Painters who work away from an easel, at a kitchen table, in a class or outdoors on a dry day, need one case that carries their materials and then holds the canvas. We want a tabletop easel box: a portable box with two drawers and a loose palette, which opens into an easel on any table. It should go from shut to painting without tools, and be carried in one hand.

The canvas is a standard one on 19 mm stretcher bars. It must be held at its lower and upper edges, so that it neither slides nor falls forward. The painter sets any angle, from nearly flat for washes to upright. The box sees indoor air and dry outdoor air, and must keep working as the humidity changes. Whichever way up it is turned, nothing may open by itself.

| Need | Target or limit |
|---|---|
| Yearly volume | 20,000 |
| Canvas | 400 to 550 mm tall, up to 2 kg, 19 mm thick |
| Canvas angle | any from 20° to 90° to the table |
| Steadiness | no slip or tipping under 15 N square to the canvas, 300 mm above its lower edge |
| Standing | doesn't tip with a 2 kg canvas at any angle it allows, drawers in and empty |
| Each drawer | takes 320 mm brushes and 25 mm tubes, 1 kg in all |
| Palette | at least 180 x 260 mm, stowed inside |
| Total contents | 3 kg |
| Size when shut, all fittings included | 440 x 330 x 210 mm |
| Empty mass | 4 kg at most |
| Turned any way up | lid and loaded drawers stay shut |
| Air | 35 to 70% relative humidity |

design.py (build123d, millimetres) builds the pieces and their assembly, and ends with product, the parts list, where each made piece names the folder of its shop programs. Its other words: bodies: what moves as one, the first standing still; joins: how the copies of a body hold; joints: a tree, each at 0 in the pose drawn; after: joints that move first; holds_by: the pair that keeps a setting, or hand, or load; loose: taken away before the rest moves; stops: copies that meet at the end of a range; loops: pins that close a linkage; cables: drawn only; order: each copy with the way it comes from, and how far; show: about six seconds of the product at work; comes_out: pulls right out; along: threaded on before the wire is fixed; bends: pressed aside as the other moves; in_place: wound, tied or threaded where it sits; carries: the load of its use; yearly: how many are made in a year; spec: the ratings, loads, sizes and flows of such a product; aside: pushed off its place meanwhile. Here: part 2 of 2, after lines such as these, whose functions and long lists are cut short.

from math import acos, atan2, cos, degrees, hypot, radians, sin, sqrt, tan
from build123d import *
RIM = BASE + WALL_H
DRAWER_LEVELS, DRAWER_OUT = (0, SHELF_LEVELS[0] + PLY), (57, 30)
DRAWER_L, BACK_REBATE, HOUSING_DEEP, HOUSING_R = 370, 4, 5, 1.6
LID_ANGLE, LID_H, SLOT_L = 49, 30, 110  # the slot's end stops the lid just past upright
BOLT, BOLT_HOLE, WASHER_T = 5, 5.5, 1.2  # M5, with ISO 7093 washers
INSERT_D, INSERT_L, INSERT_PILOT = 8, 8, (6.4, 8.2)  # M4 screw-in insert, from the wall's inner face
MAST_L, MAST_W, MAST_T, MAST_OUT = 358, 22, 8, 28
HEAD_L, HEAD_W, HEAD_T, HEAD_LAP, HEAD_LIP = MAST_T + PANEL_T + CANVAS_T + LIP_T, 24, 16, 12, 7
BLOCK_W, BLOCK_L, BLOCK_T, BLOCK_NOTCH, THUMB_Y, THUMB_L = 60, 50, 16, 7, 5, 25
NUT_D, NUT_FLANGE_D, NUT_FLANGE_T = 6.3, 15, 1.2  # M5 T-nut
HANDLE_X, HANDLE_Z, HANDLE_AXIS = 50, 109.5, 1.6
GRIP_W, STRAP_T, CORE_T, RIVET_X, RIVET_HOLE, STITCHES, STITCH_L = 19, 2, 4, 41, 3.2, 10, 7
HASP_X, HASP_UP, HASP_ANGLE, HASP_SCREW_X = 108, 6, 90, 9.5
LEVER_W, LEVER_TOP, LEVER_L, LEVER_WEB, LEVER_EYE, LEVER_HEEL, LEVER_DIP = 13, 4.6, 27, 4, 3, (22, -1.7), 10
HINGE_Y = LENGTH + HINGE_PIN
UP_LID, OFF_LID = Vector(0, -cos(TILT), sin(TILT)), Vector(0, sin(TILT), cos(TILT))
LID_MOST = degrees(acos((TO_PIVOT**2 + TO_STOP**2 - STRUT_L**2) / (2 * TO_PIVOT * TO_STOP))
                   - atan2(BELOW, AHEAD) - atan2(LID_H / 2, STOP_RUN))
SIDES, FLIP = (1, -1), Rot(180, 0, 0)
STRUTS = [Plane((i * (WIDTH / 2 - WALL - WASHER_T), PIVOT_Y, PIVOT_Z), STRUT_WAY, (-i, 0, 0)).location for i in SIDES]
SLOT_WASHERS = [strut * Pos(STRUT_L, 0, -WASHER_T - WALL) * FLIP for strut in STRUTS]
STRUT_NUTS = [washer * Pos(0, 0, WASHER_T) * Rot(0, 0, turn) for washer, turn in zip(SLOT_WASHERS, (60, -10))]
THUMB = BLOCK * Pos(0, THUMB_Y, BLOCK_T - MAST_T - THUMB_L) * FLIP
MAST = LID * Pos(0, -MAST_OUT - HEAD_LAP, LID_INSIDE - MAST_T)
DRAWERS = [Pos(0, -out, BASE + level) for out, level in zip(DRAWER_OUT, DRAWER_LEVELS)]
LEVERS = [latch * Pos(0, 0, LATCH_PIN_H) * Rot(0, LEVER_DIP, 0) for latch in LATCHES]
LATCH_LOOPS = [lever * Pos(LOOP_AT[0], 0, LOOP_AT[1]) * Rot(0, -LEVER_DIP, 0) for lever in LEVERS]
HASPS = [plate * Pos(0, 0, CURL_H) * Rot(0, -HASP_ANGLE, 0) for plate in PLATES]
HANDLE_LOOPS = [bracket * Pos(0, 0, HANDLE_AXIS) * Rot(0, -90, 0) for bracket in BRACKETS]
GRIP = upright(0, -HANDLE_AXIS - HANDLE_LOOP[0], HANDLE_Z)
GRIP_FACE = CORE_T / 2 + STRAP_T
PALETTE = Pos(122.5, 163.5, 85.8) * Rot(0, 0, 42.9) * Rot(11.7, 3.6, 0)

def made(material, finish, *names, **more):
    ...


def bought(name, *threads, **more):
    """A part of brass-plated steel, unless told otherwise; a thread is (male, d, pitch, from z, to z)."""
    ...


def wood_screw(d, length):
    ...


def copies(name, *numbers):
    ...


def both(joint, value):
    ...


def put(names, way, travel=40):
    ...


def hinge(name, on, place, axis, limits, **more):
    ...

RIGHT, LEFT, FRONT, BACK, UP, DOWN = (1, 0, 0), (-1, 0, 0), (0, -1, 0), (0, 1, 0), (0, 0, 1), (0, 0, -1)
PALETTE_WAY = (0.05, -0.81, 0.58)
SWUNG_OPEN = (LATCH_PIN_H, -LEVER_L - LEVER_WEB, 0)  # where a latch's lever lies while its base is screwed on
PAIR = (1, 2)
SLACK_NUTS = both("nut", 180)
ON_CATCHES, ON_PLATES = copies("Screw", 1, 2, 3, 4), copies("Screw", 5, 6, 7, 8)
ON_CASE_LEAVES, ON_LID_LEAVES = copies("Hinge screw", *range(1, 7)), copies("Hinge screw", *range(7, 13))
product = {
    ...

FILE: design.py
    "pieces": {
        **made("beech", "lacquered beech", "Right wall", "Left wall", "Back wall", "Front rail", "Drawer front", "Lid side",
               "Lid front", "Lid back", "Guide block", "Mast", "Head", "Ledge", "Strut"),
        **made("maple", "lacquered maple", "Drawer side", "Drawer back"),
        **made("plywood", "lacquered beech", "Shelf", "Bottom", "Drawer bottom", "Lid panel", "Palette"),
        **made("steel DC01", "brass", "Handle bracket", "Latch base", "Latch lever", "Hasp", "Catch plate"),
        **made("mild steel S235", "brass", "Hasp plate", set=True),
        **made("mild steel S235", "brass", "Handle loop"),
        **made("spring steel", "brass", "Catch", "Hasp spring", "Keeper", "Latch loop", flexible=True),
        **made("leather", "brown leather", "Grip strap", "Grip core"),
        "Screw": wood_screw(2, 8), "Latch screw": wood_screw(2.5, 8),
        "Foot screw": wood_screw(2.5, 16), "Hinge screw": wood_screw(2.5, 10), "Keeper screw": wood_screw(2.5, 10),
        "Pivot screw": {"bought": "ISO7045 M4x16", "finish": "brass"},
        "Pivot insert": bought("screw-in wood insert M4, 8x8", (True, INSERT_D, -2, 0, INSERT_L), (False, 4, 0.7, 0, INSERT_L)),
        "Handle screw": {"bought": "TAPPING 3.5x9.5", "finish": "brass"},
        "Block screw": {"bought": "WOOD 3x16", "finish": "brass"},
        "Wing nut": {"bought": "DIN315 M5", "finish": "brass"},
        "Latch rivet": {"bought": "RIVET 2x13", "finish": "brass"},  # 13 between the heads: a 2x16, its last 3 spun over
        "Washer": bought("ISO 7093 wide washer M5"), "Pivot washer": bought("ISO 7093 wide washer M4"),
        "Pivot sleeve": bought("spacer sleeve 4.2x6x7.5"),
        "Strut bolt": bought("DIN 603 coach bolt M5x30", (True, BOLT, 0.8, -14, -30)),
        "Ledge bolt": bought("DIN 603 coach bolt M5x35", (True, BOLT, 0.8, -19, -35)),
        "Thumb screw": bought("knurled thumb screw M5x25, head 14", (True, BOLT, 0.8, -3, -THUMB_L)),
        "T-nut": bought("four-prong T-nut M5", (False, BOLT, 0.8, NUT_FLANGE_T, -5.5)),
        "Brad": bought("brad nail 1.2x16", finish="steel"),
        "Rivet cap": bought("double-cap rivet 10x10, cap"), "Rivet post": bought("double-cap rivet 10x10, post"),
        "Hinge case leaf": bought("butt hinge 30x36x1.2"), "Hinge lid leaf": bought("butt hinge 30x36x1.2"),
        "Foot": bought("screw-on rubber foot 10x5", material="rubber", finish="#d89a5a rubber"),
    },
    "bodies": {
        "case": [],
        "lid": ["Lid front-1", "Lid back-1", "Lid panel-1", "Guide block-1", "T-nut-1", "Ledge-1",
                *[f"{name}-{n}" for n in PAIR
                  for name in ("Lid side", "Block screw", "Ledge bolt", "Hinge lid leaf", "Hasp plate", "Hasp spring")],
                *copies("Washer", 3, 4), *copies("Wing nut", 3, 4), *ON_PLATES, *ON_LID_LEAVES],
        "mast": ["Mast-1", "Head-1", *copies("Brad", 1, 2, 3)],
        "thumb screw": ["Thumb screw-1"],
        "grip": ["Grip strap-1", "Grip core-1", *copies("Rivet cap", *PAIR), *copies("Rivet post", *PAIR)],
        "palette": ["Palette-1"],
        **{f"strut {n}": [f"Strut-{n}", f"Strut bolt-{n}", *copies("Washer", n, n + 4)] for n in PAIR},
        **{f"{body} {n}": [f"{name}-{n}"] for n in PAIR for body, name in {
            "nut": "Wing nut", "hasp": "Hasp", "lever": "Latch lever", "loop": "Latch loop", "handle": "Handle loop"}.items()},
        **{f"drawer {n}": [f"Drawer front-{n}", f"Drawer back-{n}", f"Drawer bottom-{n}", f"Keeper-{n}",
                           *copies("Drawer side", 2 * n - 1, 2 * n), *copies("Keeper screw", 2 * n - 1, 2 * n)] for n in PAIR},
    },
    "joins": [
        *[[wall, other, "glue"] for wall in ("Right wall-1", "Left wall-1")
          for other in ("Back wall-1", "Front rail-1", "Shelf-1", "Shelf-2", "Bottom-1")],
        *[["Back wall-1", other, "glue"] for other in ("Shelf-1", "Shelf-2", "Bottom-1")],
        *[[f"Drawer side-{k}", f"Drawer {part}-{(k + 1) // 2}", "glue"] for k in (1, 2, 3, 4) for part in ("front", "back", "bottom")],
        *[[f"Lid side-{n}", f"Lid {part}-1", "glue"] for n in PAIR for part in ("front", "back", "panel")],
        *[["Lid panel-1", other, "glue"] for other in ("Lid front-1", "Lid back-1", "Guide block-1")],
        ["Guide block-1", "Lid front-1", "glue"], ["Head-1", "Mast-1", "glue"], ["Shelf-2", "Front rail-1", "glue"],
        ["T-nut-1", "Guide block-1", "press"],  # its four prongs bite into the wood and take the torque
        *[[f"Drawer bottom-{n}", f"Drawer {part}-{n}", "glue"] for n in PAIR for part in ("front", "back")],
        *[[f"Strut bolt-{n}", f"Strut-{n}", "press"] for n in PAIR],  # the wing nut draws its neck's corners into the wood
        *[[brad, "Head-1", "press"] for brad in copies("Brad", 1, 2, 3)],  # nailed into pilot holes
        ["Grip strap-1", "Grip core-1", "sew"], *[[f"Rivet cap-{n}", f"Rivet post-{n}", "crimp"] for n in PAIR],
    ],
    "joints": [
        {"name": "palette", "type": "slide", "on": "case", "moves": "palette", "at": PALETTE.position,
         "axis": PALETTE_WAY, "range": [0, 560], "loose": True},
        hinge("lid", "case", Pos(0, HINGE_Y, RIM), LEFT, [-LID_ANGLE, LID_MOST - LID_ANGLE],
              after=SLACK_NUTS, holds_by=["Washer-1", "Lid side-1"]),
        {"name": "thumb screw", "type": "screw", "on": "lid", "moves": "thumb screw", "at": THUMB.position,
         "axis": -OFF_LID, "pitch": 0.8, "range": [0, 3600], "comes_out": True},
        {"name": "mast", "type": "slide", "on": "lid", "moves": "mast", "at": MAST.position, "axis": UP_LID,
         "range": [-MAST_OUT, MAST_L - HEAD_LAP - MAST_OUT], "comes_out": True,
         "after": {"thumb screw": 180}, "holds_by": ["Thumb screw-1", "Mast-1"]},
        *[joint for k, (n, i) in enumerate(zip(PAIR, SIDES)) for joint in (
            {"name": f"strut {n}", "type": "hinge", "on": "case", "moves": f"strut {n}", "at": STRUTS[k].position, "axis": LEFT},
            {"name": f"nut {n}", "type": "screw", "on": f"strut {n}", "moves": f"nut {n}", "at": STRUT_NUTS[k].position,
             "axis": (i, 0, 0), "pitch": 0.8, "range": [0, 5040], "comes_out": True},
            {"name": f"drawer {n}", "type": "slide", "on": "case", "moves": f"drawer {n}", "at": DRAWERS[k].position,
             "axis": FRONT, "range": [-DRAWER_OUT[k], DRAWER_L - DRAWER_OUT[k]], "comes_out": True},
            hinge(f"hasp {n}", "lid", HASPS[k], LEFT, [-HASP_ANGLE, 181 - HASP_ANGLE],  # its range with the lid shut
                  after={**SLACK_NUTS, "lid": -LID_ANGLE}, holds_by=[f"Hasp spring-{n}", f"Hasp-{n}"]),
            hinge(f"lever {n}", "case", LEVERS[k], DOWN, [0, 181 + LEVER_DIP]),
            hinge(f"loop {n}", f"lever {n}", LATCH_LOOPS[k], DOWN, [-9, 189], holds_by=[f"Latch loop-{n}", f"Latch lever-{n}"]),
            hinge(f"handle {n}", "case", HANDLE_LOOPS[k], UP, [-76, 76]))],
        hinge("grip", "handle 1", GRIP * Pos(HANDLE_X, 0, 0), UP, [-76, 76]),
    ],
    "loops": [
        *[{"type": "slot", "between": ["lid", f"strut {n}"], "at": place.position, "axis": LEFT, "along": UP_LID}
          for n, place in zip(PAIR, SLOT_WASHERS)],
        {"between": ["grip", "handle 2"], "at": (GRIP * Pos(-HANDLE_X, 0, 0)).position, "axis": UP},
    ],
    "stops": [
        {"joint": "lid", "at": -LID_ANGLE, "between": ["Lid front-1", "Front rail-1"]},
        {"joint": "lid", "at": LID_MOST - LID_ANGLE, "between": ["Strut bolt-1", "Lid side-1"]},
        {"joint": "mast", "at": -MAST_OUT, "between": ["Head-1", "Lid front-1"]},
        *[{"joint": f"drawer {n}", "at": -out, "between": [f"Drawer front-{n}", "Right wall-1"]} for n, out in zip(PAIR, DRAWER_OUT)],
        *[{"joint": f"lever {n}", "at": 0, "between": [f"Latch lever-{n}", "Right wall-1"]} for n in PAIR],
    ],
    "bends": [pair for n in PAIR for pair in (
        [f"Catch-{n}", f"Hasp-{n}"], [f"Hasp spring-{n}", f"Hasp-{n}"], [f"Latch loop-{n}", f"Keeper-{n}"])],
    "cables": [{"d": 0.9, "finish": "#3a1c12 plastic", "through": [
        ["grip", (GRIP * Pos(k * STITCH_L / 2, 0, GRIP_FACE - 0.7 * (k % 2 == 0))).position, RIGHT] for k in range(-STITCHES, STITCHES + 1)]}],
    "order": [
        # Case, lid and drawers are each glued up bare, then sanded flush, eased at their edges and lacquered whole.
        {"put": ["Left wall-1"]}, put(["Shelf-1", "Shelf-2"], RIGHT), put("Back wall-1", BACK), put("Front rail-1", FRONT),
        put("Right wall-1", RIGHT), put("Bottom-1", DOWN),
        put(copies("Foot", 1, 2, 3, 4), DOWN), put(copies("Foot screw", 1, 2, 3, 4), DOWN),
        *[put(f"{name}-{k}", way) for n, way in zip(PAIR, (LEFT, RIGHT)) for name, k in (
            ("Pivot insert", n), ("Pivot washer", n), ("Pivot sleeve", n), ("Strut", n), ("Pivot washer", n + 2), ("Pivot screw", n))],
        {"group": "lid", "steps": [
            {"put": ["Lid side-2"]}, put(["Lid front-1", "Lid back-1"], RIGHT), put("Lid side-1", RIGHT), put("Lid panel-1", OFF_LID),
            {"group": "guide", "steps": [{"put": ["Guide block-1"]}, put("T-nut-1", OFF_LID)]},
            put("@guide", -OFF_LID), put(copies("Block screw", *PAIR), OFF_LID),  # the front rail's notch is routed now
            put("Ledge-1", OFF_LID), put(copies("Ledge bolt", *PAIR), OFF_LID, 50),
            put(copies("Washer", 3, 4), -OFF_LID), put(copies("Wing nut", 3, 4), -OFF_LID),
            *[step for n in PAIR for step in (
                {"group": f"hasp {n}", "steps": [{"put": [f"Hasp plate-{n}"]}, put(f"Hasp-{n}", OFF_LID)]},
                put(f"@hasp {n}", UP_LID))],
            put(copies("Hasp spring", *PAIR), OFF_LID), put(ON_PLATES, UP_LID),
            *[put([f"Hinge lid leaf-{n}", f"Hinge case leaf-{n}"], BACK) for n in PAIR],
            put(ON_LID_LEAVES, -UP_LID)]},
        put("@lid", BACK, 300), put(ON_CASE_LEAVES, BACK),

        put(copies("Washer", 5, 6), -OFF_LID),
        put("Strut bolt-1", LEFT), put("Strut bolt-2", RIGHT),

        put("Washer-1", RIGHT), put("Washer-2", LEFT), put("Wing nut-1", RIGHT), put("Wing nut-2", LEFT),
        {"group": "mast", "steps": [{"put": ["Mast-1"]}, put("Head-1", OFF_LID), put(copies("Brad", 1, 2, 3), -OFF_LID)]},
        put("@mast", UP_LID, MAST_L), put("Thumb screw-1", -OFF_LID),
        put(copies("Catch", *PAIR), FRONT), put(copies("Catch plate", *PAIR), FRONT), put(ON_CATCHES, FRONT),
        {"group": "handle", "steps": [
            {"put": ["Grip core-1"]}, put("Handle loop-1", RIGHT), put("Handle loop-2", LEFT),
            {"put": ["Grip strap-1"], "in_place": "wound"},  # folded round the core and the loops
            put(copies("Rivet post", *PAIR), BACK), put(copies("Rivet cap", *PAIR), FRONT),
            *[{"put": [f"Handle bracket-{n}"], "path": [(0, -5, 0), (40 * i, 0, 0)]} for n, i in zip(PAIR, SIDES)]]},
        put("@handle", FRONT), put(copies("Handle screw", 1, 2, 3, 4), FRONT, 12),
        *[step for n in PAIR for step in (
            {"group": f"latch {n}", "steps": [  # riveted on the bench, and screwed on with its lever swung open
                {"put": [f"Latch lever-{n}"]}, {"put": [f"Latch loop-{n}"], "in_place": "opened"},
                put(f"Latch base-{n}", LEFT), put(f"Latch rivet-{n}", UP, 16)]},
            put(f"@latch {n}", RIGHT),
            {**put(copies("Latch screw", 2 * n - 1, 2 * n), RIGHT), "aside": {f"Latch {part}-{n}": SWUNG_OPEN for part in ("lever", "loop")}},
            {"group": f"drawer {n}", "steps": [
                {"put": [f"Drawer front-{n}"]}, put(copies("Drawer side", 2 * n - 1, 2 * n), BACK),
                put(f"Drawer bottom-{n}", BACK, 400), put(f"Drawer back-{n}", BACK),
                put(f"Keeper-{n}", RIGHT), put(copies("Keeper screw", 2 * n - 1, 2 * n), RIGHT)]},
            put(f"@drawer {n}", FRONT, 400))],
        put("Palette-1", PALETTE_WAY, 560),
    ],
    "show": [
        {"move": {"palette": 560}, "seconds": 0.7},
        {"move": {"drawer 1": 170, "drawer 2": 90, "thumb screw": 360, **SLACK_NUTS, **both("hasp", 90)}, "seconds": 0.9},
        {"move": {"lid": 28, "mast": 200}, "seconds": 1.4},
        {"move": {"thumb screw": 0, **both("nut", 0)}, "seconds": 0.4},
        {"move": {"drawer 1": -DRAWER_OUT[0], "drawer 2": -DRAWER_OUT[1], **both("lever", 90)}, "seconds": 1.2},
        {"move": both("loop", 122), "seconds": 0.5},
        {"move": {**both("lever", 60), **both("loop", 140)}, "seconds": 0.3},
        {"move": {**both("lever", 0), **both("loop", 180.5)}, "seconds": 0.6},
    ],
    "carries": [{"on": ["Ledge-1"], "newtons": 20}, {"on": ["Drawer bottom-1", "Drawer bottom-2", "Shelf-2"], "newtons": 35}],
    "spec": {"grams": 3300, "loads": [{"on": "Grip strap-1", "newtons": 70, "way": FRONT}, {"joint": "lid", "newtons": 20},
                                      {"on": "Head-1", "newtons": 20, "way": -OFF_LID}]},
}
